We want to build a six-wheeled bomb disposal robot for police and army squads outside the big cities. They work out of a van, have no technician of their own, and need to look at a suspect package, pick it up off the ground and carry it away while the operator stays back on the radio. Think 25 a year. It's a mid-priced machine: squads compare prices, but they'll pay for something they can mend themselves.

It has to get through a 750 mm gap and turn on the spot. All its wheels must stand on the van's 1.2 m long lift platform, which takes 160 kg. It should hold 10 kg at full reach, with the claw at least 1.2 m ahead of the front tyres, open to 150 mm, and turn the find over in front of a camera. The operator also needs to see behind. It drives at 2 km/h or more, climbs a 25 degree ramp with the 10 kg, and crosses a 120 mm kerb without hanging up. Plan on 24 V, 300 W on average and two hours' work, outdoors in rain and mud, on batteries any town shop sells and the squad can swap. If the radio or power goes, everything stays where it is. Squads clamp two 30 mm tube tools on the arm, looking past the claw; we don't wire those. Some add a cable reel at the back: eight M6 screws, in two columns of three 136 mm apart (steps of 25 and 35 mm going down), plus a pair 222 mm apart and 19 mm lower. The columns' middle is 24 mm right of the pair's.

We have a general fabrication and machine shop with welding, sheet, tube and paint work. Around us are foundries, forges, plastic and rubber moulders, extruders, gear cutters, platers, printing bureaus and a board assembler.

**Design reasoning**

**What the jobs ask of it**

I take 130 kg as the working mass, but adding up the groups gives about 144 kg, so I size the drive for 154 kg with the find on board. On a 25 degree ramp that needs 154 × 9.81 × sin 25° = 638 N at the tyres. The arm's worst case is 10 kg at full reach, with the boom almost in line with the lower arm.

**Wheels that leave no gap for a kerb**

Three 330 mm tyres a side, on axles 355.6 mm apart, measure 1,041 mm overall. Midway between two tyres a kerb edge could rise past the hull floor, which is 100 mm up. Bigger tyres don't cure this: three of 400 mm fill the platform and still leave the same notch. A skid plate would drag just when the robot needs grip. I put a driven, cleated helper wheel of 304 mm in each notch. A straight edge can then rise only about 34 mm between wheels.

The space beside the hull is tight. Chains, helper and tyre stack outward from the side plate at 135 mm, and the helper's tread ends 3.5 mm short of the tyre. A soft tyre could rub, so its bulge under load must be measured and, if it touches, the wheels set further out.

**One motor a side**

Six wheel motors would mean six gearboxes and brakes, each strong enough for the moment when one wheel does most of the work. One 350 W gear motor a side, with chains outside the hull, needs two. It gives 25 N m through 13:36 teeth, about 67 N m at the axles after losses. Both sides push 2 × 67 / 0.165 = 812 N against the 638 N needed. Speed is 3,000 / 25 × 13/36 = 43 rpm, or 2.7 km/h.

Turning on the spot at a friction of 0.8 asks at most about 0.8 × 755 N × 0.165 m = 100 N m a side, when every tyre slips. That is above the rating but below the 140 N m peak, so long spins on dry tarmac must be broken up. The 2 N m motor brake holds 2 × 25 × 36/13 = 138 N m a side; the ramp needs 53.

Each axle is 20 mm 42CrMo4 in two 6204 bearings. With half the weight on one tyre, 755 N acts 140 mm outside the outer bearing and makes 106 N m. Sideways scrub adds 100 N m. Even if all of it reached a keyway, where 642 mm³ is left, that would be 320 MPa, well under the steel's yield. The bearings stand 35 mm apart, so the outer one would see 206 / 0.035 + 755 N, about 6.6 kN. That is its static rating, and the bigger batteries called for below bring it to 7.0 kN, so such a blow must stay rare and the bearings be checked after the kerb test. If they are dented, they must stand further apart. Axle, bearings and seal form a cartridge that bolts in from outside.

**An arm rooted at the rear**

A shoulder at the nose would shorten the arm, but the arm's weight would hang ahead of the front axle. At the rear, the lower arm lies over the hull. Two fixed links of over a metre each could reach far enough, but would be clumsy close in. I use a 665 mm lower arm and a boom that telescopes by 450 mm.

At full reach the shoulder carries about 565 N m: 224 from the find, the rest from estimated arm masses. A gearbox for that is heavy and needs a brake. Two 2.5 kN screw actuators give 5,000 × 0.162 = 810 N m at their shortest lever, and their screws hold without power.

The elbow is tighter. Its two 3 kN actuators have a 49 mm lever with the arm straight, so 295 N m against about 282 needed.

The lower arm is a ladder of 25 mm square S355. If the claw jams at the shoulder's 1,000 N m peak, about 890 N m remains at the first crossbar. The boom sits 65 mm right of the middle, so the right bar takes 73%: 650 N m / 2,604 mm³ = 250 MPa. A 25 × 3 tube would see 375 MPa and yield, so the two long bars are solid; the crossbars are tube.

The boom is a 30 × 2 tube sliding in a 40 × 2 tube on acetal pieces, with 217 mm of tube overlap left when fully out. The inner tube sees 139 N m / 1,961 mm³ = 71 MPa at the mouth. Sliding play lets the claw drop about 3 mm.

**Two worms on one claw axis**

A wrist joint with a separate gripper behind it would be longer and heavier at the worst place. Here each jaw has its own worm and 40-tooth bronze wheel on a common axis. Both motors together pitch the claw; one alone grips. A 2.4 N m motor gives about 38 N m at the jaw, or 250 N at the tips. The worm's lead angle is 4.8 degrees, below the friction angle of about 6 for greased bronze, so at rest the jaws hold without brakes. Shaking can still make them creep and drop the find, so both jaw motors need spring brakes. At some 0.15 kg each, 1.4 m from the elbow, these add about 4 N m to its load. The coiled cable's plug box stands only 26 mm behind these motors and every core to the wrist is in use, so the brakes' room and wiring are still to be worked out.

Claw roll has an 18 N m gear motor with a spring brake. With the claw bent square to the boom, the find asks about 98 N × 0.148 m = 14.5 N m. Two 6003 bearings, 30 mm apart, take the bending. The camera head pans 170 degrees and tilts 45 each way, with a lamp on top; a second camera and lamp look backward.

**Where cables have to bend**

A slip ring would allow endless roll, but one full turn shows every side of a find. A free cable loop is enough. A coiled cable spans the telescope. One trunk cable runs from the hull to a junction box on the arm, where a second board drives the arm's motors, so only power, bus and video cross the shoulder.

**Power and stopping**

Two 12 V, 35 Ah sealed lead batteries hold 840 Wh; the job uses 300 W × 2 h = 600 Wh, slightly more than they give at this rate. Lithium would be lighter but isn't on a town shop's shelf. A 70 A breaker and a contactor feed the drives. The stop button, or a lost radio link, opens the contactor and the spring brakes close.

**Making 25 a year**

Moulds or casting patterns for the large pieces wouldn't pay back. The hull is 4 and 5 mm 5052 sheet, laser-cut, folded and TIG-welded, with sawn 6061 ledges under foam-sealed covers. This asks for straight folds and flat sides. Arm and boom are sawn tube and bar with laser-cut plates, all S355, welded in jigs and coated. Bearing housings and spindles are turned; the worm case is milled from 6061 in two halves. Only the helper treads get a mould, a simple rubber one for 100 a year. Motors, actuators, wheels, chains, worm wheels and cameras are bought.

**Building and mending it**

Cartridges, worm case and spindle units are built on the bench. Then come the running gear, hull electrics, batteries, deck and hatch, then arm, boom, claw and head, and last the lids. To change batteries, the squad unplugs the trunk, unzips the actuator boots and lifts one hatch held by six wing screws and two socket screws. The rear battery passes between the actuators with 3 mm a side.

**Against the brief**

- 750 mm gap: met, 647 mm over the tyres, or 682 with the wider hull that bigger batteries need. Turning on the spot: met, in short bursts.
- 1.2 m platform: met, 1,041 mm. 160 kg: to be weighed, as the estimate is 144 kg, and about 152 with the bigger batteries and hull.
- Reach: met, 1.3 m ahead of the tyres. Off the ground: met; with the arm raised 28 degrees and the boom run out and dipping 29.5, the 150 mm jaws pivot 58 mm up. 10 kg at full reach: to be tested, as the elbow has only 4% in hand, and 3% with the jaw brakes, on estimated masses. Tube tools 1.2 kg heavier than the two drawn would use that up, so the buyer must give their weight; above that, the elbow needs stronger actuators. On level ground the robot stays on its wheels: the find and an arm of some 35 kg pull 146 + 70 N m over the front axle, against 109 × 9.81 × 0.356 = 381 N m from the rest. Facing down the ramp with the arm out it could tip, so the arm must be drawn in before a ramp, and a tilt sensor must limit the reach on it; how far is to be worked out and tested.
- Claw opening: met, 188 mm. Turning the find and seeing behind: met. There is no camera in the claw.
- 2 km/h: met, 2.7. Ramp: met at rated torque, also with the bigger batteries, which raise the need to 672 N of the 812, where the tyres grip at tan 25° = 0.47 or better. Kerb: no hang-up by geometry; the climb is to be tested.
- Two hours at 24 V and 300 W: missed. This takes 71% of nameplate energy, but lead gives about 70% at this rate and a fifth less at freezing: 840 × 0.7 × 0.8 = 470 Wh, or 1.6 hours. It needs heavier 45 Ah batteries, for 605 Wh, which leaves next to nothing in hand and falls short as they age, so the buyer must say whether a spare charged pair will do. These are commonly 165 mm wide and 170 high, so the hull and the gap between the actuators must grow by 35 mm, and the nose and the battery clamps must make room for 10 mm more height; to be tested in the cold.
- Shop batteries, swapped by the squad: met with the U1 size drawn; whether town shops keep the 45 Ah one has to be checked.
- Rain and mud: to be tested; the zipped boots are the weak point.
- Staying put: met for wheels, arm and claw roll by brakes and self-locking screws. Missed for the jaws until their motors have brakes. The worms are to be tested under vibration, and so are the camera's pan and tilt, which have no brakes and rely on friction in their gearboxes.
- Tube tools and reel: met, with a double clamp on the boom and eight M6 threads in the rear wall. A claw rolled sideways can block the view of the tool next to it.
- 25 a year: suits these processes. Price: not costed, which must be done before release.
- Mending by the squad: to be tried. Motors and cartridges unbolt, and actuators come off their pins or screws; axle bearings need a press, so spare cartridges must be stocked.
- Radio: the range is to be agreed with the buyer and tested; the operator's set isn't in the model yet.

Other trade-offs: the head's tail clears the extension motor by 2 mm at full tilt, which weld distortion can use up, so the tilt must stop sooner, and the lower fingers pass the worm case by 1.9 mm. At peak torque the wheel keys press the bronze at about 200 MPa, slightly above its yield of about 180, which is to be tested. A second key opposite must share the load: even with two thirds on one, that is 133 MPa. At peak thrust the shoulder actuators load the hull floor beside their beam close to its yield, which is to be tested. The beam must reach both side plates and pass the thrust to them; its thickness has to be worked out. The controller must end some joint ranges early where links would meet.

**A live find must not fall**

The model that follows lacks the six changes called for above and the operator's set; all of these hold up its release.

design.py (build123d, millimetres) builds the pieces and their assembly, and ends with product, the parts list, where each made piece names the folder of its shop programs. Its other words: bodies: what moves as one, the first standing still; joins: how the copies of a body hold; joints: a tree, each at 0 in the pose drawn; loops: pins that close a linkage; couples: gears, screws, belts and cables; rolls: how it runs on the floor; springs: their two ends; order: each copy with the way it comes from, and how far; show: about six seconds of the product at work; along: threaded on before the wire is fixed; bends: pressed aside as the other moves; yearly: how many are made in a year; spec: the ratings, loads, sizes and flows of such a product; drives: what moves each axis; tools: tool points with their payload; harnesses: wires and cables with their ends, holds and runs, cut to length. Part 1 of 5:

FILE: design.py
"""Six-wheeled bomb disposal robot: skid-steered hull, ladder arm, telescopic boom, claw and camera head."""
import math

from build123d import *


# Fits
KEY_PLAY = 0.05  # DIN 6885 hub keyways, D10
SEAT_FIT, JOURNAL_FIT, BUSH_FIT = 0.01, 0.005, 0.025  # interference on the radius: N7 seats, k6 journals, ISO 3547 bushes in H7
SEAT_PLAY = 0.005  # on the radius of an H7 seat, into which an outer ring is pushed by hand
SEAM_GAP = 0.5  # between the walls of a folded box
EDGE_BREAK = 0.3  # chamfer on the cut edges of pieces that are too large to be tumbled

# Hull
HULL_REAR, HULL_NOSE, HULL_HALF = -454, 457, 135
SIDE_T, BELLY_T, COVER_T = 5, 4, 2
HULL_IN = HULL_HALF - SIDE_T
FLOOR_Z, CHINE_Z, CHINE_RUN = 100, 135, 39
FLOOR_TOP = FLOOR_Z + BELLY_T
DECK_Z, NOSE_Z, DECK_BEND, DECK_REAR = 339, 253, 159, -185
BAY_Z, BAY_FRONT = 402, -119
SHELF_Z, SHELF_FRONT, SILL_W, SILL_T = 448, -405, 68, 3
NOSE_SLOPE = math.degrees(math.atan2(DECK_Z - NOSE_Z, HULL_NOSE - DECK_BEND))
LID_X, LID_SCREWS = (HULL_REAR + BELLY_T + SILL_W + 0.5, -128), (-350, -220)
DECK_FRONT, DECK_FLANGE, DECK_SCREWS = -142, 16, (-168,)
HATCH_REAR, HATCH_SLOT, HATCH_SLOT_HALF, HATCH_SCREWS, NOSE_L, NOSE_SCREWS = -157, 1, 20, (-100, 70), 309, (60, 220)
# Lid and hatch are screwed down onto the side plates' edges, which leaves their foam squeezed by a third.
LEDGE_W, LEDGE_H, GASKET_W, GASKET_T, GASKET_GAP, SLOT_GASKET_T = 15, 8, 13, 4, 2.7, 3
LID_SEAT, DECK_TOP = BAY_Z - GASKET_GAP, DECK_Z - GASKET_GAP
SWITCH_AT, SIDE_BLANKS, REAR_BLANKS = (-245, 376), [(-218, 375), (-197, 372), (-173, 362), (-197, 353)], [(45, 343), (-80, 360), (105, 252), (-92, 252)]
STOP_AT, CHARGE_AT, BREAKER_AT, PANEL_SEAL = (-222, 376), (-20, 250), (70, 300), 0.8
VENT_D, VENTS_AT = 32, [(28, 250), (-305, 370)]  # air in beside the batteries and out at the hull's top, 4.7 cm2 each to EN 62485-2
COAX_AT, AERIAL_AT, AERIAL_LEAN, AERIAL_L = (100, 302), (-402, 331), (4, -15), 700
REEL_HOLES = [(y, z) for y in (44, -92) for z in (235, 210, 175)] + [(111, 156), (-111, 156)]  # blanked by screws while no cable reel is fitted
BRACKET_IN, BRACKET_T, BRACKET_BOLT_Z, BRACKET_BOLTS = 155, 10, 331, (-430, -315, -200)
SPACER_AT, SPACER_L = -295, 310
RAIL_D, RAIL_WALL, RAIL_BEND, RAIL_HALF, RAIL_SLEEVE = 20, 2.5, 50, 287, 10
RAIL_Z, RAIL_REAR_Z, RAIL_KINK, RAIL_LEG_Y, RAIL_LEG_Z = 375, 430, -180, 116, (180, 285)
RAIL_FRONT_BOLTS, RAIL_REAR_BOLT = (200, 228), 75
MAST_AT, MAST_LEAN, MAST_FOOT, MAST_SLEEVE, MAST_STALK, STALK_D, STALK_SEATS = (-425, 102), 17.5, 185, 62, 300, 14, (25, 12)
REAR_CAMERA_AT, REAR_CAMERA_DIP, REAR_HOOD_L, REAR_HOOD_HALF, REAR_CAMERA_DROP = (-479, 524), 17, 172, 35, 58
REAR_HOOD_SCREWS, STAND_T, STAND_SCREWS = (80, 140), 4, [(-426, 12), (-426, -12)]
TRUNK_AT, LID_SOCKET_AT = (48, 370), (-235, 20)

# Inside the hull
BATTERY, BATTERY_X = (195, 130, 160), (-41, 297)
BATTERY_ROD_X, BATTERY_ROD_Y = -10, 76  # off the battery's middle, clear of the lowered shoulder actuators
TRAY_X, TRAY_HALF, TRAY_Z, TRAY_BARS, TRAY_BAR_H, TRAY_SCREW_Y = (-432, -190), 108, 320, (-360, -303), 8, 80
BOARD, BOARD_T, STANDOFF_D, STANDOFF_H = (95, 148), 1.6, 4.2, 12
BOARD_HOLES = [(x, y) for x in (-42.5, 42.5) for y in (-69, 0, 69)]
CONTROL_PLUGS = {"J1": (-36, 48, 90), "J2": (32, -58, 0), "J3": (-14, 62, 180), "J4": (14, 62, 180), "J5": (36, 48, 90), "J6": (-36, -14, 90), "J7": (-32, -48, 90), "J8": (-8, -65, 0)}
ARM_PLUGS = {"J1": (-27, -57, 90), "J2": (30, 54, 90), "J3": (30, -54, 90), "J4": (30, -22, 90), "J5": (-30, -26, -90), "J6": (-30, 54, -90), "J7": (30, 28, 90)}
CONTROL_AT, DRIVER_AT, RADIO_AT, CONTACTOR_AT, FUSES_AT = (-245, -28), (-394, 0), (-327, -12), (-178, 0), (-262, 0)
DRIVER_EARS, RADIO_EARS, FLOOR_EARS = ([(0, -y), (0, y)] for y in (58, 48, 36))
EAR_T = 4

# Running gear; places across the robot are distances from its middle plane
TYRE_R, TYRE_HALF, TYRE_Y, TYRE_LUGS, LUG_H, BEAD_R = 165, 57.5, 266, 16, 13, 76
CHAIN_PITCH, ROLLER_D, CHAIN_PLATE, CHAIN_INSIDE, CHAIN_WIDE, TOOTH_W = 12.7, 7.77, 9.9, 6.25, 14, 5.8  # ISO 606 chain 085
WHEELBASE = 28 * CHAIN_PITCH
AXLE_X, HELPER_X = (-WHEELBASE, 0, WHEELBASE), (-WHEELBASE / 2, WHEELBASE / 2)
AXLE_TEETH, DRIVEN_TEETH, MOTOR_TEETH, PINION_L, PINION_SCREW, HUB_D, SPROCKET_SEAT = 24, 36, 13, 28, 16, 42, 35
CHAIN_Y, HUB_Y = (146, 164), 142  # 4 free at each side of a chain, of which its connecting link takes 2
IDLER_TEETH, IDLER_AT, IDLER_W, IDLER_TRAVEL = 13, (78, 43), 11, (-8, 1)  # at each side of a helper's axis
AXLE_D, AXLE_KEY_L, AXLE_KEYS, WHEEL_SEAT, AXLE_END = 20, 45, (178, 257), (232, 286), 311
CARTRIDGE_Y, CARTRIDGE_FACE, CARTRIDGE_PILOT, CARTRIDGE_PCD, AXLE_BEARINGS = 84, 141, 54, 70, (84, 119)
MOTOR_CENTRES, MOTOR_TRAVEL, MOTOR_LEAN, MOTOR_D, MOTOR_L, MOTOR_PCD = 114.2, (-1, 3), 25, 80, 200, 65
HELPER_R, HELPER_ROOT, HELPER_DISC_R, HELPER_Y, HELPER_W, HELPER_CLEATS, HELPER_PCD, HELPER_FLANGE = 152, 140, 108, 175, 30, 24, 54, (188, 195)
HELPER_HUB, DISC_HOLE_PCD = (140, 198.5), 184

# Lower arm: x along it from the shoulder, z square to it
SHOULDER_AT, ARM_ANGLE, ARM_L, ARM_HALF, TUBE, EYE_BUTT = (-435, 436), 28, 665, 153, 25, 20
ARM_IN = ARM_HALF - TUBE
CROSSBARS = (248, 343, 617)
LUG_REACH, LUG_T, LUG_GAP, LUG_BORE, BUSH_D = 27.5, 8, 21, 12.2, 23
LIFT_Y, PUSH_Y = 83, 54  # the rear battery lifts out between the shoulder actuators
LIFT_FOOT = (145, 136)
LIFT_SHUT, LIFT_STROKE, PUSH_SHUT, PUSH_STROKE = 442, 316, 272, 200  # the shoulder's end switches stop the arm short of the bay lid and the mast
BOX_X, BOX_HALF, BOX_H, BOX_BOLT_Y = (233, 356), 88, 104, 25
BOX_MID, BOX_RIM = sum(BOX_X) / 2, BOX_H - GASKET_GAP
BOX_LID = (BOX_X[0] - 2, BOX_X[1] + 2, BOX_HALF + 2)
BOX_POSTS = [(x, y) for x in (BOX_X[0] + 7, BOX_X[1] - 7) for y in (7 - BOX_HALF, 0, BOX_HALF - 7)]
BOX_GLANDS = [(BOX_X[1], s * PUSH_Y, 84, "+x") for s in (1, -1)] + [(x, s * BOX_HALF, z, "+y" if s > 0 else "-y") for s in (1, -1) for x, z in ((278, 70), (312, 74))]
TRUNK_GLAND = (BOX_X[0], -70, 78, "-x")
MOUNT_SCREW, MOUNT_T = 634, 5

# Boom: x along it from the elbow, z square to it
BOOM_DIP, BOOM_Y, OUTER, INNER, OUTER_X, INNER_X = 29.5, -65, 40, 30, (-25, 665), (198, 1041)  # EN 10305-5 precision tubes
BOOM_Z = (TUBE + OUTER) / 2
BOOM_TOP, PLATE_T = BOOM_Z + OUTER / 2, 6
BEAM_HALF = ARM_IN - 2
GUIDE_SCREW, GUIDE_BOSS_T = 12, 4
SIDE_RAIL_Y, SIDE_RAIL_Z, SIDE_RAIL_END = 111.5, 52, 681
RAIL_PAD_X, SIDE_RAIL_BOLTS, HANDLE_SCREWS, ACCESSORY_SCREW = 375, (15, 120), [(38, 26), (188, 26)], (636, -23)
RUNG_X, NARROW_RUNG_X, FRONT_PLATE_X = 268, 205, (635, 712)
LEVER_PIN = (176, -62)
RIGHT_LEVER_Y, LEVER_BEAM_END = BOOM_Y - 10, BOOM_Y - 25  # the lever stands under the tube's side wall
REACH_AXIS, REACH_TAIL, REACH_MOUTH, REACH_RANGE = (-108, 48), -220, 669, (-200, 250)
REACH_SCREWS = [(x, y) for x in (RUNG_X, 650) for y in (-76, -60)]
BARREL_X, BARREL_D, BARREL_SPAN, CLAMP_AT, CLAMP_H, CLAMP_SLIT, KNOB_Y = (668, 898), 30, 88, (697, 52), 54, 6, 16  # both bores look past the left of the claw
COIL_X, COIL_Z, COIL_TURNS = (712, 1027), 72, 14
PLUG_BOX_L, WRIST_PLUG_Z, WRIST_PLUG_L = 46, 37, 42
ROD_SLEEVE_D, ROD_FLOAT, ROD_END_PLAY, SEAM_GROOVE = 11.5, 2, 0.4, (10, 1.2)
COIL_SCREWS = [(696, BOOM_Y - 10), (696, BOOM_Y + 10)]

# Spindle units of camera pan and claw roll, whose bearings stand further apart
SPINDLE_D, SPINDLE_WEB, SPINDLE_SEAT, SPINDLE_NOSE, SPINDLE_PCD, SPINDLE_MOTOR_PCD, CAP_T, ROLL_SPACER = 54, 70, 82, 14, 45.5, 24, 6, 20
SPINDLE_L = SPINDLE_SEAT + 20
ROLL_L = SPINDLE_L + ROLL_SPACER
SPINDLE_FACE, ROLL_FACE = SPINDLE_L + SPINDLE_NOSE, ROLL_L + SPINDLE_NOSE
SPINDLE_BORE, SPINDLE_KEY, ROLL_TAIL, LEAD_SLOT, LEAD_SLOPE = 10, (3, 6.4), (22, 90), (10, 17), -45
FLANGE_HOLES = [(x, y) for x in (-9, 9) for y in (-9, 9)]

# Wrist and claw: x forward from the jaws' axis
WRIST_R, WRIST_HALF, WRIST_RISE, WRIST_TOP = 38, 35, 10, 56
WRIST_X = INNER_X[1] + 2 * PLATE_T + ROLL_FACE + WRIST_R
MODULE, WHEEL_TEETH, WHEEL_W, WORM_D, BACKLASH, WORM_Y, WORM_NOSE, JAW_MOTOR_PCD = 1.5, 40, 12, 18, 0.15, 16.5, 21, 26
WHEEL_R = MODULE * WHEEL_TEETH / 2
WORM_Z, WORM_LEAD, LEAD_ANGLE = WHEEL_R + WORM_D / 2, math.pi * MODULE, math.degrees(math.atan(MODULE / WORM_D))
WRIST_SCREWS, WRIST_TIES, COVER_SCREW_Z = [(29, -25), (29, 11)], [(32, 19), (-23, -32)], 21
THRUST_SCREW_Y, THRUST_SCREW_Z = 30.5, 52.5  # holds the plate's upper corners down against the worms' thrust
CASE_DOWELS, PLATE_DOWEL_Z, DOWEL_TIGHT, DOWEL_FREE = [(-32, 19), (33.5, 32)], -31, 3.98, 4.03
WORM_BEARING_D, WORM_BEARING_W, WORM_SHIM, JAW_MOTOR_PILOT = 28, 8, 0.5, 17
WHEEL_POCKET, WORM_BORE, JAW_BUSH_D, JAW_SQUARE = (66, 24), (WORM_BEARING_D + 2 * SEAT_PLAY, WRIST_R + WORM_NOSE + WORM_BEARING_W), 18, 12
WHEEL_DROP = 3.5  # so far below its axis the throated wheel slides in past the worm
JAW_COLLAR, WHEEL_HUB_D, WHEEL_KEY_L = 3, 28, 18
WHEEL_KEY_Y = (JAW_COLLAR + WORM_Y + WHEEL_W / 2) / 2
JAW_T, JAW_IN, JAW_OUT, FINGER_T, FINGER_HOLE = 5, 35.5, 41, 10, 6.4
DISC_T, DISC_RECESS = 4, (52, 1)
JAW_SPACER = (JAW_IN + JAW_OUT) / 2 - FINGER_T
UPPER_ANGLE, LOWER_ANGLE, UPPER_BOLTS, LOWER_BOLTS = 24, -109, (84, 106), (72, 92)
LOWER_HEEL = LOWER_BOLTS[0] - 7  # heel and spacers swing past the worm case's corner

# Camera head: x forward from the tilt axis
PAN_AT, TILT_Z, HEAD_DIP = (49, 16), 171, 12
PAN_Z = PLATE_T - TUBE / 2
HEAD_X, HEAD_HALF, HEAD_FLOOR, HEAD_TOP, HEAD_CHIN, HOOD_T = (-174, 122), 81.5, -25, 73, (52, 48), 1.5  # the tail swings past the extension motor
HOOD_SCREWS, HOOD_SCREW_Z, LENS_AT, LENS_HOLE, HEAD_LAMP_X = (-146, -64, 20), -8, (-40, 47), 32, 72
POST, POST_L, POST_SET_SCREWS, CHEEK_T, CHEEK_SCREWS = 30, 73, (3, -8), 8, (-24, 2)
TILT_MOTOR_HOLES = [(x, z) for x in (13, -35) for z in (-15, 15)]
LAMP_W, LAMP_H, LAMP_STALK = 144, 74, 16

# ISO metric threads and fasteners
PITCH = {3: 0.5, 4: 0.7, 5: 0.8, 6: 1, 8: 1.25, 10: 1.5, 12: 1.75, 16: 2}
CLEAR = {3: 3.4, 4: 4.5, 5: 5.5, 6: 6.6, 8: 9}
CLINCH_HOLE = {3: 4.2, 4: 5.4}
KEY_AF = {3: 2, 4: 2.5, 5: 3, 6: 4, 8: 5, 10: 8}
UP = (Align.CENTER, Align.CENTER, Align.MIN)
DOWN = (Align.CENTER, Align.CENTER, Align.MAX)
WAYS = {"+z": (0, 0, 0), "-z": (180, 0, 0), "+y": (-90, 0, 0), "-y": (90, 0, 0), "+x": (0, 90, 0), "-x": (0, -90, 0)}
SIDES = (1, -1)  # left, right


def at(x=0, y=0, z=0, way="+z", spin=0):
    """A place whose z axis points the given way."""
    return Location((x, y, z), WAYS[way]) * Rot(0, 0, spin)


def out(side, x, y, z, spin=0):
    """A place on the left or right, y from the middle plane, facing outward."""
    return at(x, side * y, z, "+y" if side > 0 else "-y", -side * spin)


def inward(side, x, y, z):
    return out(-side, x, -y, z)


def ring(pcd, start=45, count=4):
    return [(pcd / 2 * math.cos(a), pcd / 2 * math.sin(a)) for a in (math.radians(start + k * 360 / count) for k in range(count))]


def outline(points, plane=Plane.XY):
    """A sketch through corners (x, y) or rounded corners (x, y, radius)."""
    with BuildSketch(plane, mode=Mode.PRIVATE) as sketch:
        with BuildLine():
            Polyline(*[p[:2] for p in points], close=True)
        make_face()
        for x, y, radius in (p for p in points if len(p) == 3):
            fillet(sketch.vertices().sort_by_distance((x, y, 0))[0], radius)
    return sketch.sketch


def plate(points, thick, plane=Plane.XY, mode=Mode.ADD):
    extrude(outline(points, plane), thick, dir=plane.z_dir, mode=mode)


def corners(x0, x1, y0, y1, radius=0):
    return [(x, y, radius) if radius else (x, y) for x, y in ((x0, y0), (x1, y0), (x1, y1), (x0, y1))]


def square(size, radius=0):
    return corners(-size / 2, size / 2, -size / 2, size / 2, radius)


def block(x0, x1, y0, y1, z0, z1, radius=0, mode=Mode.ADD):
    plate(corners(x0, x1, y0, y1, radius), z1 - z0, Plane.XY.offset(z0), mode)


def turned(points, place=Location(), mode=Mode.ADD):
    """A body of revolution from its half section (radius, z)."""
    revolve(outline(points, Plane(place * Plane.XZ.location)), Axis.Z.located(place), mode=mode)


def rod(d, z0, z1, place=Location(), mode=Mode.ADD):
    with Locations(place * Pos(0, 0, z0)):
        Cylinder(d / 2, z1 - z0, align=UP, mode=mode)


def hexagon(flats, z0, z1, mode=Mode.ADD):
    plate(ring(flats / math.cos(math.pi / 6), 0, 6), z1 - z0, Plane.XY.offset(z0), mode)


def holes(d, points, depth, face=Location()):
    """Plain holes into a face whose z axis points out of the metal."""
    with Locations(*[face * Pos(*p) for p in points]):
        Cylinder(d / 2, depth, align=DOWN, mode=Mode.SUBTRACT)


def through(d, points, thick):
    holes(d, points, thick, at(z=thick))


def slots(d, points, travel, slope, thick):
    """Holes drawn out from travel[0] to travel[1] along the slope."""
    with BuildSketch(mode=Mode.PRIVATE) as sketch:
        with Locations(*shifted(points, ring(sum(travel), slope, 1)[0])):
            SlotCenterToCenter(travel[1] - travel[0], d, rotation=slope)
    extrude(sketch.sketch, thick, mode=Mode.SUBTRACT)


def countersunk(size, points, depth, face):
    """Seats for ISO 10642 heads."""
    holes(CLEAR[size], points, depth, face)
    with Locations(*[face * Pos(*p) for p in points]):
        Cone(size / 2, 1.12 * size, 0.62 * size, align=DOWN, mode=Mode.SUBTRACT)


def drilled(d, points, depth, face):
    """Blind holes that end in the drill's point."""
    for p in points:
        turned([(0, 0), (d / 2, 0), (d / 2, -depth), (0, -depth - 0.3 * d)], face * Pos(*p), Mode.SUBTRACT)


def tapped(size, points, depth, face):
    """Blind threads, drilled three pitches deeper."""
    holes(size, points, depth, face)
    drilled(size - PITCH[size], points, depth + 3 * PITCH[size], face)


def flats(across, z0, z1, count=2, reach=30):
    with Locations((0, 0, z0)), PolarLocations((across + reach) / 2, count, 90):
        Box(reach, 2 * reach, z1 - z0, align=UP, mode=Mode.SUBTRACT)


def keyed_bore(d, width, top, z0, z1):
    """A bore with a DIN 6885 keyway toward +x."""
    rod(d, z0, z1, mode=Mode.SUBTRACT)
    block(0, top, -(width + KEY_PLAY) / 2, (width + KEY_PLAY) / 2, z0, z1, mode=Mode.SUBTRACT)


def bent_strip(line, thick, radius, half):
    """Sheet folded along a line of (x, z) corners; the metal lies to the left of the line."""
    points = [Vector(*p) for p in line]
    ways = [(b - a).normalized() for a, b in zip(points, points[1:])]
    near, far = [], []
    for p, a, b in zip(points, ways[:1] + ways, ways + ways[-1:]):
        q = p + Vector(-a.Y - b.Y, a.X + b.X) * (thick / (1 + a.dot(b)))
        turn = a.cross(b).Z
        radii = [(), ()] if abs(turn) < 1e-6 else [(radius + thick,), (radius,)][::1 if turn > 0 else -1]
        near.append((p.X, p.Y, *radii[0]))
        far.append((q.X, q.Y, *radii[1]))
    plate(near + far[::-1], 2 * half, Plane.XZ.offset(-half))


def folded_box(x0, x1, half, thick, side_top, rear=0, front=0, ramp=None):
    """A floor on z = 0 with its walls folded up. side_top: the side walls' upper corners (x, z) from front to rear;
    rear, front: heights of the end walls; ramp: (run, rise) of a slanted front wall."""
    bend, relief = 2 * thick, 3 * thick
    flat0, flat1 = x0 + bend * bool(rear), x1 - bend * bool(front or ramp)
    line = [(x0, rear)] * bool(rear) + [(x0, 0), (x1, 0)] + [(x1, front)] * bool(front) + ([(x1 + ramp[0], ramp[1])] if ramp else [])
    bent_strip(line, thick, thick, half - bend)
    wall = [(flat0, bend), (flat1, bend)] + [(flat1, relief), (x1, relief)] * bool(front) + side_top + [(x0, relief), (flat0, relief)] * bool(rear)
    for s in SIDES:
        edge = outline(corners(flat0, flat1, 0, thick), Plane.XZ.offset(-s * (half - bend)))
        revolve(edge, Axis((0, s * (half - bend), bend), (s, 0, 0)), 90)
        plate(wall, thick, Plane.XZ.offset(-half if s > 0 else half - thick))
    for x, height in ((x0, rear), (x1 - thick, front)):
        if height:
            block(x, x + thick, thick + SEAM_GAP - half, half - thick - SEAM_GAP, relief, height)


# ---------------------------------------------------------------- frames of the links
def span(a, b):
    """Length and slope of the line between two pins."""
    d = b.position - a.position
    return math.hypot(d.X, d.Z), math.degrees(math.atan2(d.Z, d.X))


def motor_slope(side):
    return 90 - side * MOTOR_LEAN


def motor_at(side):
    slope = math.radians(motor_slope(side))
    return AXLE_X[0] + MOTOR_CENTRES * math.cos(slope), TYRE_R + MOTOR_CENTRES * math.sin(slope)


NOSE = Location((DECK_BEND, 0, DECK_Z), (0, NOSE_SLOPE, 0))
MAST = Location((*MAST_AT, SHELF_Z), (0, -MAST_LEAN, 0))
REAR_CAMERA = Location((REAR_CAMERA_AT[0], 0, REAR_CAMERA_AT[1]), (0, -REAR_CAMERA_DIP, 0))
ARM = Location((SHOULDER_AT[0], 0, SHOULDER_AT[1]), (0, -ARM_ANGLE, 0))
JUNCTION = ARM * at(z=TUBE / 2)
BOOM = ARM * Location((ARM_L, 0, 0), (0, ARM_ANGLE + BOOM_DIP, 0))
REACH = BOOM * at(REACH_TAIL, *REACH_AXIS)
END = BOOM * at(INNER_X[1], BOOM_Y, BOOM_Z, "+x", 90)  # x to the left, y up
ROLL = END * at(z=PLATE_T)
WRIST = BOOM * at(WRIST_X, BOOM_Y, BOOM_Z + WRIST_RISE)
WRIST_BACK = WRIST * at(-WRIST_R - PLATE_T, 0, 0, "+x", 90)
COVER_SLOPE = 10
MOTOR_COVER = Location((-WRIST_R, 0, WRIST_TOP + 1.2), (0, COVER_SLOPE, 0)) * at(way="-z")
UPPER, LOWER = WRIST * Rot(0, -UPPER_ANGLE, 0), WRIST * Rot(0, -LOWER_ANGLE, 0)
PAN = BOOM * at(*PAN_AT, PAN_Z, spin=90)
HEAD = BOOM * Location((*PAN_AT, TILT_Z), (0, HEAD_DIP, 0))
LIFT_BASE, LIFT_TOP = at(LIFT_FOOT[0], 0, LIFT_FOOT[1]), ARM * at(CROSSBARS[0], 0, -LUG_REACH)
PUSH_BASE, PUSH_TOP = ARM * at(CROSSBARS[1] + LUG_REACH), BOOM * at(LEVER_PIN[0], 0, LEVER_PIN[1])
(LIFT_L, LIFT_SLOPE), (PUSH_L, PUSH_SLOPE) = span(LIFT_BASE, LIFT_TOP), span(PUSH_BASE, PUSH_TOP)
LIFTS = [Location(LIFT_BASE.position + (0, s * LIFT_Y, 0), (0, -LIFT_SLOPE, 0)) * Rot(180, 0, 0) for s in SIDES]
PUSHES = [Location(PUSH_BASE.position + (0, s * PUSH_Y, 0), (0, -PUSH_SLOPE, 0)) for s in SIDES]
BELLY_LINE = [(HULL_REAR, CHINE_Z), (HULL_REAR + CHINE_RUN, FLOOR_Z), (HULL_NOSE - CHINE_RUN, FLOOR_Z), (HULL_NOSE, CHINE_Z)]
LEDGE_Y = HULL_IN - LEDGE_W / 2
LID_RING, NOSE_END = (LID_X[0], DECK_REAR - COVER_T - 0.5), NOSE_L - 2.3
LEDGES = {"lid": (LID_X[0] + GASKET_W, DECK_REAR - DECK_FLANGE - 0.5, LID_SCREWS), "deck": (DECK_REAR, DECK_FRONT + 0.5, DECK_SCREWS),
          "hatch": (DECK_FRONT + 0.5, DECK_BEND - 1.6, HATCH_SCREWS), "nose": (1.6, NOSE_END - LEDGE_W, NOSE_SCREWS)}  # rear end, front end, screws
RAIL_FRONT, RAIL_REAR = HULL_NOSE + RAIL_D / 2, HULL_REAR - RAIL_D / 2
RAIL_SIDE = [(RAIL_FRONT, RAIL_LEG_Y, RAIL_LEG_Z[0]), (RAIL_FRONT, RAIL_LEG_Y, RAIL_LEG_Z[1]), (RAIL_FRONT, RAIL_HALF, RAIL_Z),
             (RAIL_KINK, RAIL_HALF, RAIL_Z), (RAIL_REAR, RAIL_HALF, RAIL_REAR_Z)]
RAIL_PATH = RAIL_SIDE + [(x, -y, z) for x, y, z in RAIL_SIDE[::-1]]
RAIL_BOLTS = [at(HULL_NOSE + RAIL_D, s * RAIL_LEG_Y, z, "+x") for s in SIDES for z in RAIL_FRONT_BOLTS] + [at(HULL_REAR - RAIL_D, s * RAIL_REAR_BOLT, RAIL_REAR_Z, "-x") for s in SIDES]
HOOK_PATH, HOOK_D, HOOK_BEND = [(-10, 0, 0), (56, 0, 0), (56, 48, 0), (16, 48, 0)], 8, 16


def on_ledges(xs):
    return [(x, s * LEDGE_Y) for s in SIDES for x in xs]


def shifted(points, origin):
    return [(origin[0] + x, origin[1] + y) for x, y in points]


# ---------------------------------------------------------------- stock sections
def make_box_tube(size, wall, length):
    with BuildPart() as tube:
        plate(square(size, wall + 2), length)
        plate(square(size - 2 * wall, 2), length, mode=Mode.SUBTRACT)
    return tube.part


def make_sleeve(outside, bore, length):
    with BuildPart() as sleeve:
        Cylinder(outside / 2, length, align=UP)
        Hole(bore / 2)
    return sleeve.part


def make_flat_bar(length, width, thick, d=0, points=()):
    with BuildPart() as bar:
        Box(length, width, thick, align=UP)
        if d:
            through(d, points, thick)
    return bar.part


# ---------------------------------------------------------------- hull
def make_side_plate(side):
    """Cartridges, motors, stubs, idler posts and bolts are bedded on it in flange sealant. Motor and idlers slide in slots to tighten the chains."""
    with BuildPart() as wall:
        plate([(HULL_REAR, BAY_Z), *[(*p, 9) for p in BELLY_LINE], (HULL_NOSE, NOSE_Z), (DECK_BEND, DECK_Z, 10), (BAY_FRONT, DECK_Z), (BAY_FRONT, BAY_Z)], SIDE_T)
        through(CARTRIDGE_PILOT + 0.3, [(x, TYRE_R) for x in AXLE_X], SIDE_T)
        through(6, [p for x in AXLE_X for p in shifted(ring(CARTRIDGE_PCD), (x, TYRE_R))], SIDE_T)
        through(16.3, [(x, TYRE_R) for x in HELPER_X], SIDE_T)
        slots(10.5, [(x + s * IDLER_AT[0], TYRE_R + IDLER_AT[1]) for x in HELPER_X for s in SIDES], IDLER_TRAVEL, 90, SIDE_T)
        slots(40.3, [motor_at(side)], MOTOR_TRAVEL, motor_slope(side), SIDE_T)
        slots(CLEAR[5], shifted(ring(MOTOR_PCD), motor_at(side)), MOTOR_TRAVEL, motor_slope(side), SIDE_T)
        through(CLEAR[8], [(x, BRACKET_BOLT_Z) for x in BRACKET_BOLTS], SIDE_T)
        through(22.4, [STOP_AT, CHARGE_AT, BREAKER_AT] if side > 0 else [SWITCH_AT], SIDE_T)  # IEC 60947 22 mm panel holes
        if side > 0:
            through(VENT_D + 0.4, VENTS_AT, SIDE_T)
        else:
            through(4, SIDE_BLANKS, SIDE_T)
    return wall.part


def make_belly():
    with BuildPart() as belly:
        bent_strip([(SHELF_FRONT, SHELF_Z), (HULL_REAR, SHELF_Z), *BELLY_LINE, (HULL_NOSE, NOSE_Z - 0.5)], BELLY_T, 5, HULL_IN)
        for s in SIDES:  # room for the arm's eyes
            block(HULL_REAR, SHELF_FRONT, s * (ARM_IN - 3), s * HULL_IN, BAY_Z + COVER_T, SHELF_Z, mode=Mode.SUBTRACT)
        for bolt in RAIL_BOLTS:
            holes(7, [(0, 0)], RAIL_D + BELLY_T, bolt)
        holes(6, [(z, y) for y, z in REEL_HOLES], BELLY_T, at(HULL_REAR, way="-x"))
        holes(4, [(z, y) for y, z in REAR_BLANKS], BELLY_T, at(HULL_REAR, way="-x"))
        holes(12.3, [(0, 0)], BELLY_T, at(HULL_REAR, *COAX_AT, "-x"))
        holes(CLEAR[8], [MAST_AT], BELLY_T, at(z=SHELF_Z))
        holes(CLEAR[5], STAND_SCREWS, BELLY_T, at(z=SHELF_Z))
        holes(4, shifted(FLOOR_EARS, CONTACTOR_AT) + shifted(DRIVER_EARS, FUSES_AT), BELLY_T, at(z=FLOOR_TOP))
    return belly.part


def make_ledge(name):
    rear, front, screws_x = LEDGES[name]
    with BuildPart() as ledge:
        block(rear, front, -LEDGE_W / 2, LEDGE_W / 2, 0, LEDGE_H)
        through(5, [(x, 0) for x in screws_x], LEDGE_H)
    return ledge.part


def make_cross_ledge():
    return make_flat_bar(2 * HULL_IN, LEDGE_W, LEDGE_H)


def make_gasket(ends, window, screws_x):
    """A foam frame that lies on the ledges; ends and window are spans in x."""
    outer, inner = LEDGE_Y + GASKET_W / 2, LEDGE_Y - GASKET_W / 2
    with BuildPart() as gasket:
        plate(corners(*ends, -outer, outer), GASKET_T)
        plate(corners(*window, -inner, inner), GASKET_T, mode=Mode.SUBTRACT)
        through(6, on_ledges(screws_x), GASKET_T)
    return gasket.part


def make_lid_gasket():
    return make_gasket(LID_RING, (LID_RING[0] + GASKET_W, LID_RING[1] - GASKET_W), LID_SCREWS)


def make_hatch_gasket():
    return make_gasket((HATCH_REAR + 1, DECK_BEND), (HATCH_REAR + 1 + GASKET_W, DECK_BEND), HATCH_SCREWS)


def make_slot_gasket():
    """Fills a slot of the hatch where it crosses the hatch gasket; the boot's base squeezes both."""
    return make_flat_bar(GASKET_W, 2 * HATCH_SLOT_HALF, SLOT_GASKET_T)


def make_nose_gasket():
    return make_gasket((0, NOSE_END - 1), (0, NOSE_END - 1 - GASKET_W), NOSE_SCREWS)


def make_bay_sill():
    with BuildPart() as sill:
        plate(corners(HULL_REAR + BELLY_T, HULL_REAR + BELLY_T + SILL_W, -HULL_IN, HULL_IN), SILL_T)
        through(CLEAR[8], [MAST_AT], SILL_T)
    return sill.part


def make_floor_beam():
    return make_flat_bar(240, 60, 10)


def make_lug(reach, half):
    """A clevis cheek with its pin at the origin and its foot at x = -reach."""
    with BuildPart() as lug:
        plate([(-reach, -half), (half, -half, half - 1), (half, half, half - 1), (-reach, half)], LUG_T)
        through(LUG_BORE, [(0, 0)], LUG_T)
    return lug.part


def make_floor_lug():
    return make_lug(LIFT_FOOT[1] - FLOOR_TOP - 10, 16)


def make_deck():
    """Its rear flange is the lid's seat and its front edge the hatch's."""
    flange, floor = LID_SEAT - COVER_T, DECK_TOP - COVER_T
    with BuildPart() as deck:  # bedded in sealant along the side plates
        bent_strip([(DECK_REAR - DECK_FLANGE, flange), (DECK_REAR, flange), (DECK_REAR, floor), (DECK_FRONT, floor)], COVER_T, 2, HULL_IN - 0.5)
        holes(6, on_ledges(DECK_SCREWS), COVER_T, at(z=DECK_TOP))
        holes(22.4, [(0, 0)], COVER_T, TRUNK_SOCKET)
    return deck.part


def make_hatch():
    """Uncovers both batteries. Its slots are open to the rear, so that it lifts off past the shoulder actuators."""
    tip = (NOSE * at(NOSE_L)).position
    with BuildPart() as hatch:
        bent_strip([(HATCH_REAR, DECK_Z), (DECK_BEND, DECK_Z), (tip.X, tip.Z)], COVER_T, 2, HULL_HALF)
        for s in SIDES:
            block(HATCH_REAR - 30, HATCH_SLOT, s * LIFT_Y - HATCH_SLOT_HALF, s * LIFT_Y + HATCH_SLOT_HALF, DECK_Z, DECK_Z + COVER_T, 19, Mode.SUBTRACT)
            block(HATCH_REAR - 30, BAY_FRONT + 2, s * (HULL_IN - 1), s * (HULL_HALF + 5), DECK_Z, DECK_Z + COVER_T, 2.5, Mode.SUBTRACT)
        holes(6.5, on_ledges(HATCH_SCREWS), COVER_T, at(z=DECK_Z + COVER_T))
        holes(6.5, on_ledges(NOSE_SCREWS), COVER_T, NOSE * at(z=COVER_T))
    return hatch.part


def make_bay_lid():
    with BuildPart() as lid:
        plate(corners(*LID_X, -HULL_HALF, HULL_HALF, 3), COVER_T)
        for s in SIDES:  # the actuators lie in these notches when the arm is down
            block(DECK_REAR + 3, BAY_FRONT + 30, s * LIFT_Y - 20, s * LIFT_Y + 20, 0, COVER_T, 15, Mode.SUBTRACT)
        through(6, on_ledges(LID_SCREWS), COVER_T)
        through(12.3, [LID_SOCKET_AT], COVER_T)
    return lid.part


def make_shoulder_bracket():
    x, z = SHOULDER_AT
    with BuildPart() as bracket:
        plate([(x - 18.5, 318, 4), (BAY_FRONT, 318, 4), (BAY_FRONT, 349, 4), (-318, 349, 10), (x + 10, z + 20, 15), (x - 18.5, z + 20, 15)], BRACKET_T)
        through(8, [AERIAL_AT], BRACKET_T)
        through(BUSH_D, [SHOULDER_AT], BRACKET_T)
        through(CLEAR[8], [(b, BRACKET_BOLT_Z) for b in BRACKET_BOLTS], BRACKET_T)
    return bracket.part


def make_bracket_spacer():
    return make_flat_bar(SPACER_L, 20, BRACKET_IN - HULL_HALF, CLEAR[8], [(x - SPACER_AT, 0) for x in BRACKET_BOLTS])


def make_guard_rail():
    with BuildPart() as rail:
        with BuildLine() as path:
            FilletPolyline(*RAIL_PATH, radius=RAIL_BEND)
        with BuildSketch(Plane(RAIL_PATH[0])):
            Circle(RAIL_D / 2)
            Circle(RAIL_D / 2 - RAIL_WALL, mode=Mode.SUBTRACT)
        sweep(path=path.wire())
        for bolt in RAIL_BOLTS:
            holes(RAIL_SLEEVE + 0.1, [(0, 0)], RAIL_D + 2, bolt * at(z=1))
    return rail.part


def make_rail_sleeve():
    return make_sleeve(RAIL_SLEEVE, 7, RAIL_D)  # keeps the bolt from crushing the tube


def make_rail_plug():
    bore = RAIL_D / 2 - RAIL_WALL
    with BuildPart() as plug:
        turned([(0, -3), (RAIL_D / 2, -3, 2), (RAIL_D / 2, 0), (bore + 0.05, 0), (bore + 0.05, 8), (bore - 1, 10), (0, 10)])
    return plug.part


def make_battery_frame():
    x, y = BATTERY[0] / 2 + 0.4, BATTERY[1] / 2 + 0.4
    with BuildPart() as frame:
        block(-x - 10, x + 10, -BATTERY_ROD_Y - 9, BATTERY_ROD_Y + 9, 0, 10, 8)
        block(-x, x, -y, y, 0, 10, 4, Mode.SUBTRACT)
        through(6, [(BATTERY_ROD_X, s * BATTERY_ROD_Y) for s in SIDES], 10)
    return frame.part


def make_battery_bar():
    return make_flat_bar(2 * BATTERY_ROD_Y + 20, 25, 6, CLEAR[6], [(-BATTERY_ROD_Y, 0), (BATTERY_ROD_Y, 0)])


def make_tray_bar():
    return make_flat_bar(2 * HULL_IN, 20, TRAY_BAR_H, 5, [(s * TRAY_SCREW_Y, 0) for s in SIDES])


def make_electronics_tray():
    """Its open corner lets the cables down into the hull."""
    rear, front = TRAY_X
    with BuildPart() as tray:
        plate([(rear, -TRAY_HALF, 8), (front, -TRAY_HALF, 8), (front, 50, 4), (-291, 50, 4), (-291, TRAY_HALF, 8), (rear, TRAY_HALF, 8)], COVER_T)
        through(6, [(x, s * TRAY_SCREW_Y) for x in TRAY_BARS for s in SIDES], COVER_T)
        through(STANDOFF_D, shifted(BOARD_HOLES, CONTROL_AT), COVER_T)
        through(CLINCH_HOLE[4], shifted(DRIVER_EARS, DRIVER_AT) + shifted(RADIO_EARS, RADIO_AT), COVER_T)
    return tray.part


def make_board():
    with BuildPart() as board:
        Box(*BOARD, BOARD_T, align=UP)
        through(3.2, BOARD_HOLES, BOARD_T)
    return board.part


# ---------------------------------------------------------------- tether mast and rear camera
def make_mast_foot():
    seat = Rot(0, MAST_LEAN, 0)
    with BuildPart() as foot:
        rod(25, -10, MAST_FOOT)
        split(bisect_by=Plane(seat))
        tapped(8, [(0, 0)], 14, seat * at(way="-z"))
        tapped(10, [(0, 0)], 18, at(z=MAST_FOOT))
    return foot.part


def make_mast_spacer():
    return make_sleeve(24, CLEAR[8], SHELF_Z - BELLY_T - LID_SEAT - SILL_T)  # braces the shelf against the sill


def make_mast_sleeve():
    with BuildPart() as sleeve:
        turned([(0, -15), (4, -15), (5, -14), (5, -3), (3.9, -3), (3.9, 0), (15, 0), (16, 1), (16, 24), (12, 46), (12, MAST_SLEEVE - 1), (11, MAST_SLEEVE), (0, MAST_SLEEVE)])
        drilled(STALK_D + 0.25, [(0, 0)], STALK_SEATS[0], at(z=MAST_SLEEVE))
    return sleeve.part


def make_mast_stalk():
    return make_sleeve(STALK_D, STALK_D - 4, MAST_STALK)


def make_mast_head():
    with BuildPart() as head:
        turned([(0, 0), (10, 0), (11, 1), (11, 29), (8, 32), (0, 32)])
        drilled(STALK_D + 0.25, [(0, 0)], STALK_SEATS[1], at(way="-z"))
        rod(HOOK_D + 0.1, -12, 12, at(z=23, way="+x"), Mode.SUBTRACT)
    return head.part


def make_tether_hook():
    with BuildPart() as hook:
        with BuildLine() as path:
            FilletPolyline(*HOOK_PATH, radius=HOOK_BEND)
        with BuildSketch(Plane(HOOK_PATH[0], z_dir=(1, 0, 0))):
            Circle(HOOK_D / 2)
        sweep(path=path.wire())
    return hook.part


def make_camera_stand():
    under = REAR_CAMERA * at(z=-REAR_CAMERA_DROP - STAND_T)
    knee, tip = ((under * at(x)).position for x in (66, 135))
    with BuildPart() as stand:
        bent_strip([(-440, SHELF_Z), (knee.X, SHELF_Z), (knee.X, knee.Z), (tip.X, tip.Z)], STAND_T, 6, 22)
        holes(CLEAR[5], STAND_SCREWS, STAND_T, at(z=SHELF_Z + STAND_T))
        holes(CLEAR[6], [(115, 0)], STAND_T, under * at(z=STAND_T))
    return stand.part


def make_rear_hood():
    """Drawn lying on its roof."""
    with BuildPart() as hood:
        folded_box(0, REAR_HOOD_L, REAR_HOOD_HALF, HOOD_T, [(REAR_HOOD_L, 62), (64, 62), (4, 26)])
        for s in SIDES:
            for x in REAR_HOOD_SCREWS:
                holes(CLEAR[3], [(0, 0)], HOOD_T, out(s, x, REAR_HOOD_HALF, 40))
        through(CLEAR[8], [(62, 0)], HOOD_T)
    return hood.part


# ---------------------------------------------------------------- running gear
def make_axle_housing():
    """Seats for two 6204 bearings and a 25 x 47 x 7 seal. It is built up with its axle under a press, and goes into the hull from outside."""
    y0, y1, r, seat = CARTRIDGE_Y, CARTRIDGE_FACE, CARTRIDGE_PILOT / 2, 23.5 - SEAT_FIT
    with BuildPart() as housing:
        turned([(24, y0), (r - 1, y0), (r, y0 + 1), (r, HULL_HALF), (42, HULL_HALF), (42, y1 - 0.5), (41.5, y1), (24, y1), (seat, y1 - 0.5),
                (seat, AXLE_BEARINGS[1]), (20.5, AXLE_BEARINGS[1]), (20.5, y0 + 14), (seat, y0 + 14), (seat, y0 + 0.5)])
        countersunk(5, ring(CARTRIDGE_PCD), y1 - HULL_HALF, at(z=y1))
    return housing.part


def make_bearing_spacer(outside, journal, length):
    """Lies between two inner rings, so that no push along the shaft goes through the balls."""
    r, bore = outside / 2, journal / 2 + 0.125
    with BuildPart() as spacer:
        turned([(bore, 0), (r - 0.5, 0), (r, 0.5), (r, length - 0.5), (r - 0.5, length), (bore, length)])
    return spacer.part


def make_axle_spacer():
    return make_bearing_spacer(27, AXLE_D, AXLE_BEARINGS[1] - AXLE_BEARINGS[0] - 14)


def make_axle():
    r, fit, tail, end = AXLE_D / 2 + JOURNAL_FIT, AXLE_D / 2 - 0.01, CARTRIDGE_Y - 5, WHEEL_SEAT[1] - 3
    with BuildPart() as axle:
        turned([(0, tail), (r - 1, tail), (r, tail + 1), (r, CARTRIDGE_Y - 1.3), (9.5, CARTRIDGE_Y - 1.3), (9.5, CARTRIDGE_Y), (r, CARTRIDGE_Y),  # DIN 471 groove
                (r, AXLE_BEARINGS[1] + 14), (12, AXLE_BEARINGS[1] + 14), (12.5, AXLE_BEARINGS[1] + 15), (12.5, HUB_Y - 1), (12, HUB_Y), (fit, HUB_Y), (fit, end - 0.5), (fit - 0.5, end),
                (8, end), (8, AXLE_END - 1.5), (6.5, AXLE_END), (0, AXLE_END)])
        with BuildSketch(Plane.YZ.offset(AXLE_D / 2 - 3.5)):  # DIN 6885 keyways
            with Locations(*[(0, y) for y in AXLE_KEYS]):
                SlotOverall(AXLE_KEY_L, 6, rotation=90)
        extrude(amount=4, mode=Mode.SUBTRACT)
    return axle.part


def make_sprocket_hub():
    """The plate sprockets of one axle are welded on it, so that its key carries only that axle's wheel."""
    end, shoulder, r, seat, bore = WHEEL_SEAT[0], CHAIN_Y[1] + TOOTH_W / 2, HUB_D / 2, SPROCKET_SEAT / 2, AXLE_D / 2
    with BuildPart() as hub:
        turned([(bore + 0.5, HUB_Y), (seat - 0.5, HUB_Y), (seat, HUB_Y + 0.5), (seat, shoulder), (r - 1, shoulder), (r, shoulder + 1), (r, end - 1), (r - 1, end),
                (bore, end), (bore, HUB_Y + 0.5)])
        keyed_bore(AXLE_D, 6, 12.8, HUB_Y, end)
    return hub.part


def make_helper_stub():
    groove = HELPER_HUB[1] + 1.7
    with BuildPart() as stub:
        turned([(0, 105), (6.5, 105), (8, 106.5), (8, HULL_HALF), (19.5, HULL_HALF), (19.5, 138.4), (9.98, 138.4),
                (9.98, groove), (9.5, groove), (9.5, groove + 1.3), (9.98, groove + 1.3), (9.98, groove + 3.3), (9, groove + 4.3), (0, groove + 4.3)])
        flats(32, HULL_HALF, 139)
    return stub.part


def make_helper_hub():
    (back, face), (y0, y1), seat = HELPER_FLANGE, HELPER_HUB, SPROCKET_SEAT / 2
    with BuildPart() as hub:
        turned([(12, y0), (17, y0), (seat, y0 + 0.5), (seat, back), (34, back), (34, face), (17.45, face), (17.45, y1 - 0.5), (17, y1), (12, y1), (11.5, y1 - 0.5), (11.5, y0 + 0.5)])
        holes(6, ring(HELPER_PCD, 90, 3), face - back, at(z=face))
    return hub.part


def make_helper_disc():
    r, web, face = HELPER_DISC_R, HELPER_FLANGE[1], HELPER_Y + HELPER_W
    with BuildPart() as disc:
        turned([(17.5, web), (r - 5, web), (r - 5, HELPER_Y), (r - 1, HELPER_Y), (r, HELPER_Y + 1), (r, face - 1), (r - 1, face), (18, face), (17.5, face - 0.5)])
        countersunk(6, ring(HELPER_PCD, 90, 3), face - web, at(z=face))
        holes(8, ring(DISC_HOLE_PCD, 90, 6), face - web, at(z=face))
    return disc.part


def make_helper_tread():
    step = 360 / HELPER_CLEATS
    cleat = ((HELPER_ROOT, -0.3), (HELPER_R, -0.2), (HELPER_R, 0.2), (HELPER_ROOT, 0.3))
    with BuildPart() as tread:
        plate([ring(2 * r, (k + share) * step, 1)[0] for k in range(HELPER_CLEATS) for r, share in cleat], HELPER_W)
        through(2 * HELPER_DISC_R + 0.1, [(0, 0)], HELPER_W)
    return tread.part


def make_tyre():
    crown, w = TYRE_R - LUG_H, TYRE_HALF
    with BuildPart() as lug:
        Cylinder(TYRE_R, 2 * w + 2, rotation=(0, 0, 180))
        plate([(116, -10), (TYRE_R + 2, -10), (TYRE_R + 2, 14), (TYRE_R - 3, 38), (TYRE_R - 12, w - 3), (134, w), (116, w - 8)], 80, Plane.XZ.offset(-40), Mode.INTERSECT)
        plate([(27, -7), (35, 1), (3, 36), (-5, w + 1), (-20, w + 1), (-9, 29)], 70, Plane.YZ.offset(105), Mode.INTERSECT)
    other = mirror(lug.part, Plane.XY).rotate(Axis.Z, 180 / TYRE_LUGS)
    with BuildPart() as tyre:
        turned([(BEAD_R, -43), (85, -43), (104, -w, 25), (crown, 4 - w, 27), (crown, w - 4, 27), (104, w, 25), (85, 43), (BEAD_R, 43)])
        with PolarLocations(0, TYRE_LUGS):
            add([lug.part, other])
    return tyre.part

def make_rim():
    dish = [(BEAD_R, 43), (84.5, 43), (84.5, 46.5, 1.5), (75, 46.5, 4), (72, 27, 4), (59, 25, 4), (55, 9, 4), (40, 6, 6), (30, 11, 6)]
    inner, outer = (y - TYRE_Y for y in WHEEL_SEAT)
    with BuildPart() as rim:
        turned([(0, inner), (HUB_D / 2, inner), (HUB_D / 2, -11), *[(p[0], -p[1], *p[2:]) for p in dish[::-1]], *dish, (18, 11), (18, outer), (0, outer)])
        keyed_bore(AXLE_D, 6, 12.8, inner, outer)
    return rim.part


def pitch_radius(teeth):
    return CHAIN_PITCH / 2 / math.sin(math.pi / teeth)


def make_sprocket(teeth, bore, length, hub=HUB_D, key=(6, 12.8), set_screw=False):
    r, seat = pitch_radius(teeth), ROLLER_D / 2 + 0.1
    with BuildPart() as sprocket:
        with BuildSketch(Plane.XY.offset(-TOOTH_W / 2)):
            Circle(r + 3.5)
            with PolarLocations(r, teeth):
                Circle(seat, mode=Mode.SUBTRACT)
                Polygon((-1.6, -3.6), (5, -6.6), (5, 6.6), (-1.6, 3.6), align=None, mode=Mode.SUBTRACT)
        extrude(amount=TOOTH_W)
        if length > TOOTH_W:
            rod(hub, 0, length - TOOTH_W / 2)
            keyed_bore(bore, *key, -TOOTH_W, length)
        else:
            Hole(bore / 2)
        if set_screw:
            rod(5, 0, hub, at(z=PINION_SCREW, way="+x"), Mode.SUBTRACT)
    return sprocket.part


def chain_run(wheels, pitches, phase):
    """The pins from the rear of the first sprocket over the top to the front of the last. wheels: (x, y, teeth); the chain passes under those with negative teeth."""
    def rim(wheel, angle):
        return Vector(*wheel[:2]) + ring(2 * pitch_radius(wheel[2]), angle, 1)[0]

    angles = [180]
    for (x0, y0, teeth0), (x1, y1, teeth1) in zip(wheels, wheels[1:]):
        angles.append(math.degrees(math.atan2(y1 - y0, x1 - x0) + math.acos((pitch_radius(teeth0) - pitch_radius(teeth1)) / math.hypot(x1 - x0, y1 - y0))))
    wraps = [(a - b) * wheel[2] / 360 for wheel, a, b in zip(wheels, angles, angles[1:] + [0])]
    straights = [(rim(a, angle), rim(b, angle) - rim(a, angle)) for a, b, angle in zip(wheels, wheels[1:], angles[1:])]
    pitch = sum(run.length for _, run in straights) / (pitches - sum(wraps))

    def pin(s, k=0):
        if s <= wraps[k] or k == len(straights):
            return rim(wheels[k], angles[k] - s * 360 / wheels[k][2])
        start, run = straights[k]
        share = (s - wraps[k]) * pitch / run.length
        return start + run * share if share <= 1 else pin(s - wraps[k] - run.length / pitch, k + 1)

    return [pin(k + phase) for k in range(pitches)]


def chain_loop(wheels, upper, lower, phase):
    """So many pitches over all the wheels, and so many straight back underneath."""
    back = chain_run([wheels[0], wheels[-1]], lower, 1 - phase)
    return chain_run(wheels, upper, phase) + [Vector(p.X, -p.Y) for p in back[::-1]]


# Two idlers press each axle chain down, which wraps it 60 degrees round its helper's sprocket.
MOTOR_CHAIN = chain_loop([(0, 0, DRIVEN_TEETH), (MOTOR_CENTRES, 0, MOTOR_TEETH)], 22, 22, 0.5)
AXLE_CHAIN = chain_loop([(HELPER_X[0], 0, AXLE_TEETH), (-IDLER_AT[0], IDLER_AT[1], -IDLER_TEETH), (0, 0, AXLE_TEETH), (*IDLER_AT, -IDLER_TEETH), (HELPER_X[1], 0, AXLE_TEETH)], 42, 40, 0)


def idler_in_mesh(hand):
    """An idler's place in its chain's frame."""
    centre = Vector(hand * IDLER_AT[0], IDLER_AT[1])
    roller = min((pin - centre for pin in AXLE_CHAIN), key=lambda v: v.length)
    return at(*centre, spin=math.degrees(math.atan2(roller.Y, roller.X)))


def make_idler_post(lane):
    """Its foot covers the slot in the side plate."""
    length = CHAIN_Y[lane] - IDLER_W / 2 - HULL_HALF
    with BuildPart() as post:
        turned([(5.1, 0), (17.5, 0), (17.5, 2.5), (17, 3), (10, 3), (10, length - 1.5), (8.5, length), (5.1, length)])
    return post.part


def make_chain(pins):
    """A closed roller chain."""
    with BuildPart() as chain:
        with BuildSketch(Plane.XY.offset(CHAIN_INSIDE / 2), Plane.XY.offset(-CHAIN_WIDE / 2)):
            with Locations(*pins):
                Circle(CHAIN_PLATE / 2)
            with Locations(*[Location((p + q) / 2, math.degrees(math.atan2(q.Y - p.Y, q.X - p.X))) for p, q in zip(pins, pins[1:] + pins[:1])]):
                Rectangle(CHAIN_PITCH - 4, 7)
        extrude(amount=(CHAIN_WIDE - CHAIN_INSIDE) / 2)
        with Locations(*pins):
            Cylinder(ROLLER_D / 2, CHAIN_INSIDE)
    return chain.part


def make_drive_motor():
    """Gearbox, motor, brake and encoder behind the mounting face."""
    r = MOTOR_D / 2
    with BuildPart() as motor:
        turned([(0, -MOTOR_L), (r - 6, -MOTOR_L, 4), (r - 6, -165), (r - 1, -165), (r - 1, -60), (r, -60), (r, 0), (20, 0), (20, 4), (8.05, 4), (8.05, -16),
                (10.1, -16), (10.1, -20), (0, -20)])
        holes(5, ring(MOTOR_PCD), 14)
    return motor.part


def make_keyed_shaft(d, z0, z1, key_w, key_top, key_l):
    with BuildPart() as shaft:
        rod(d, z0, z1)
        rod(d + 4, z0, z0 + 3.95)
        block(0, key_top, -key_w / 2, key_w / 2, z1 - key_l - 1, z1 - 1)
    return shaft.part


# ---------------------------------------------------------------- lower arm
def make_arm_bar(side):
    with BuildPart() as bar:
        plate(square(TUBE, 2), ARM_L - 2 * EYE_BUTT)  # solid, to bear the shoulder actuators' full thrust
        if side < 0:
            holes(6, [(0, MOUNT_SCREW - EYE_BUTT)], TUBE, at(0, -TUBE / 2, 0, "-y"))
    return bar.part


def make_crossbar():
    with BuildPart() as bar:
        add(make_box_tube(TUBE, 3, 2 * ARM_IN))
        holes(CLEAR[5], [(0, ARM_IN + s * BOX_BOLT_Y) for s in SIDES], TUBE, at(0, -TUBE / 2, 0, "-y"))
    return bar.part


def make_arm_eye(bore):
    with BuildPart() as eye:
        plate([(-EYE_BUTT, -16), (16, -16, 15), (16, 16, 15), (-EYE_BUTT, 16)], TUBE)
        through(bore, [(0, 0)], TUBE)
    return eye.part


def make_clevis_lug():
    return make_lug(LUG_REACH - TUBE / 2, 11)


def make_arm_post():
    return make_flat_bar(58, TUBE, 6, CLEAR[8], [(16, 0)])


def make_pivot_pin(journal):
    """z = 0 is the shoulder that seats; the M12 thread points down."""
    with BuildPart() as pin:
        turned([(0, -18), (4.8, -18), (6, -16.8), (6, -3), (4.8, -3), (4.8, 0), (9.5, 0), (9.98, 0.5), (9.98, journal), (14, journal), (14, journal + 5), (13, journal + 6), (0, journal + 6)])
        flats(24, journal, journal + 6)
    return pin.part
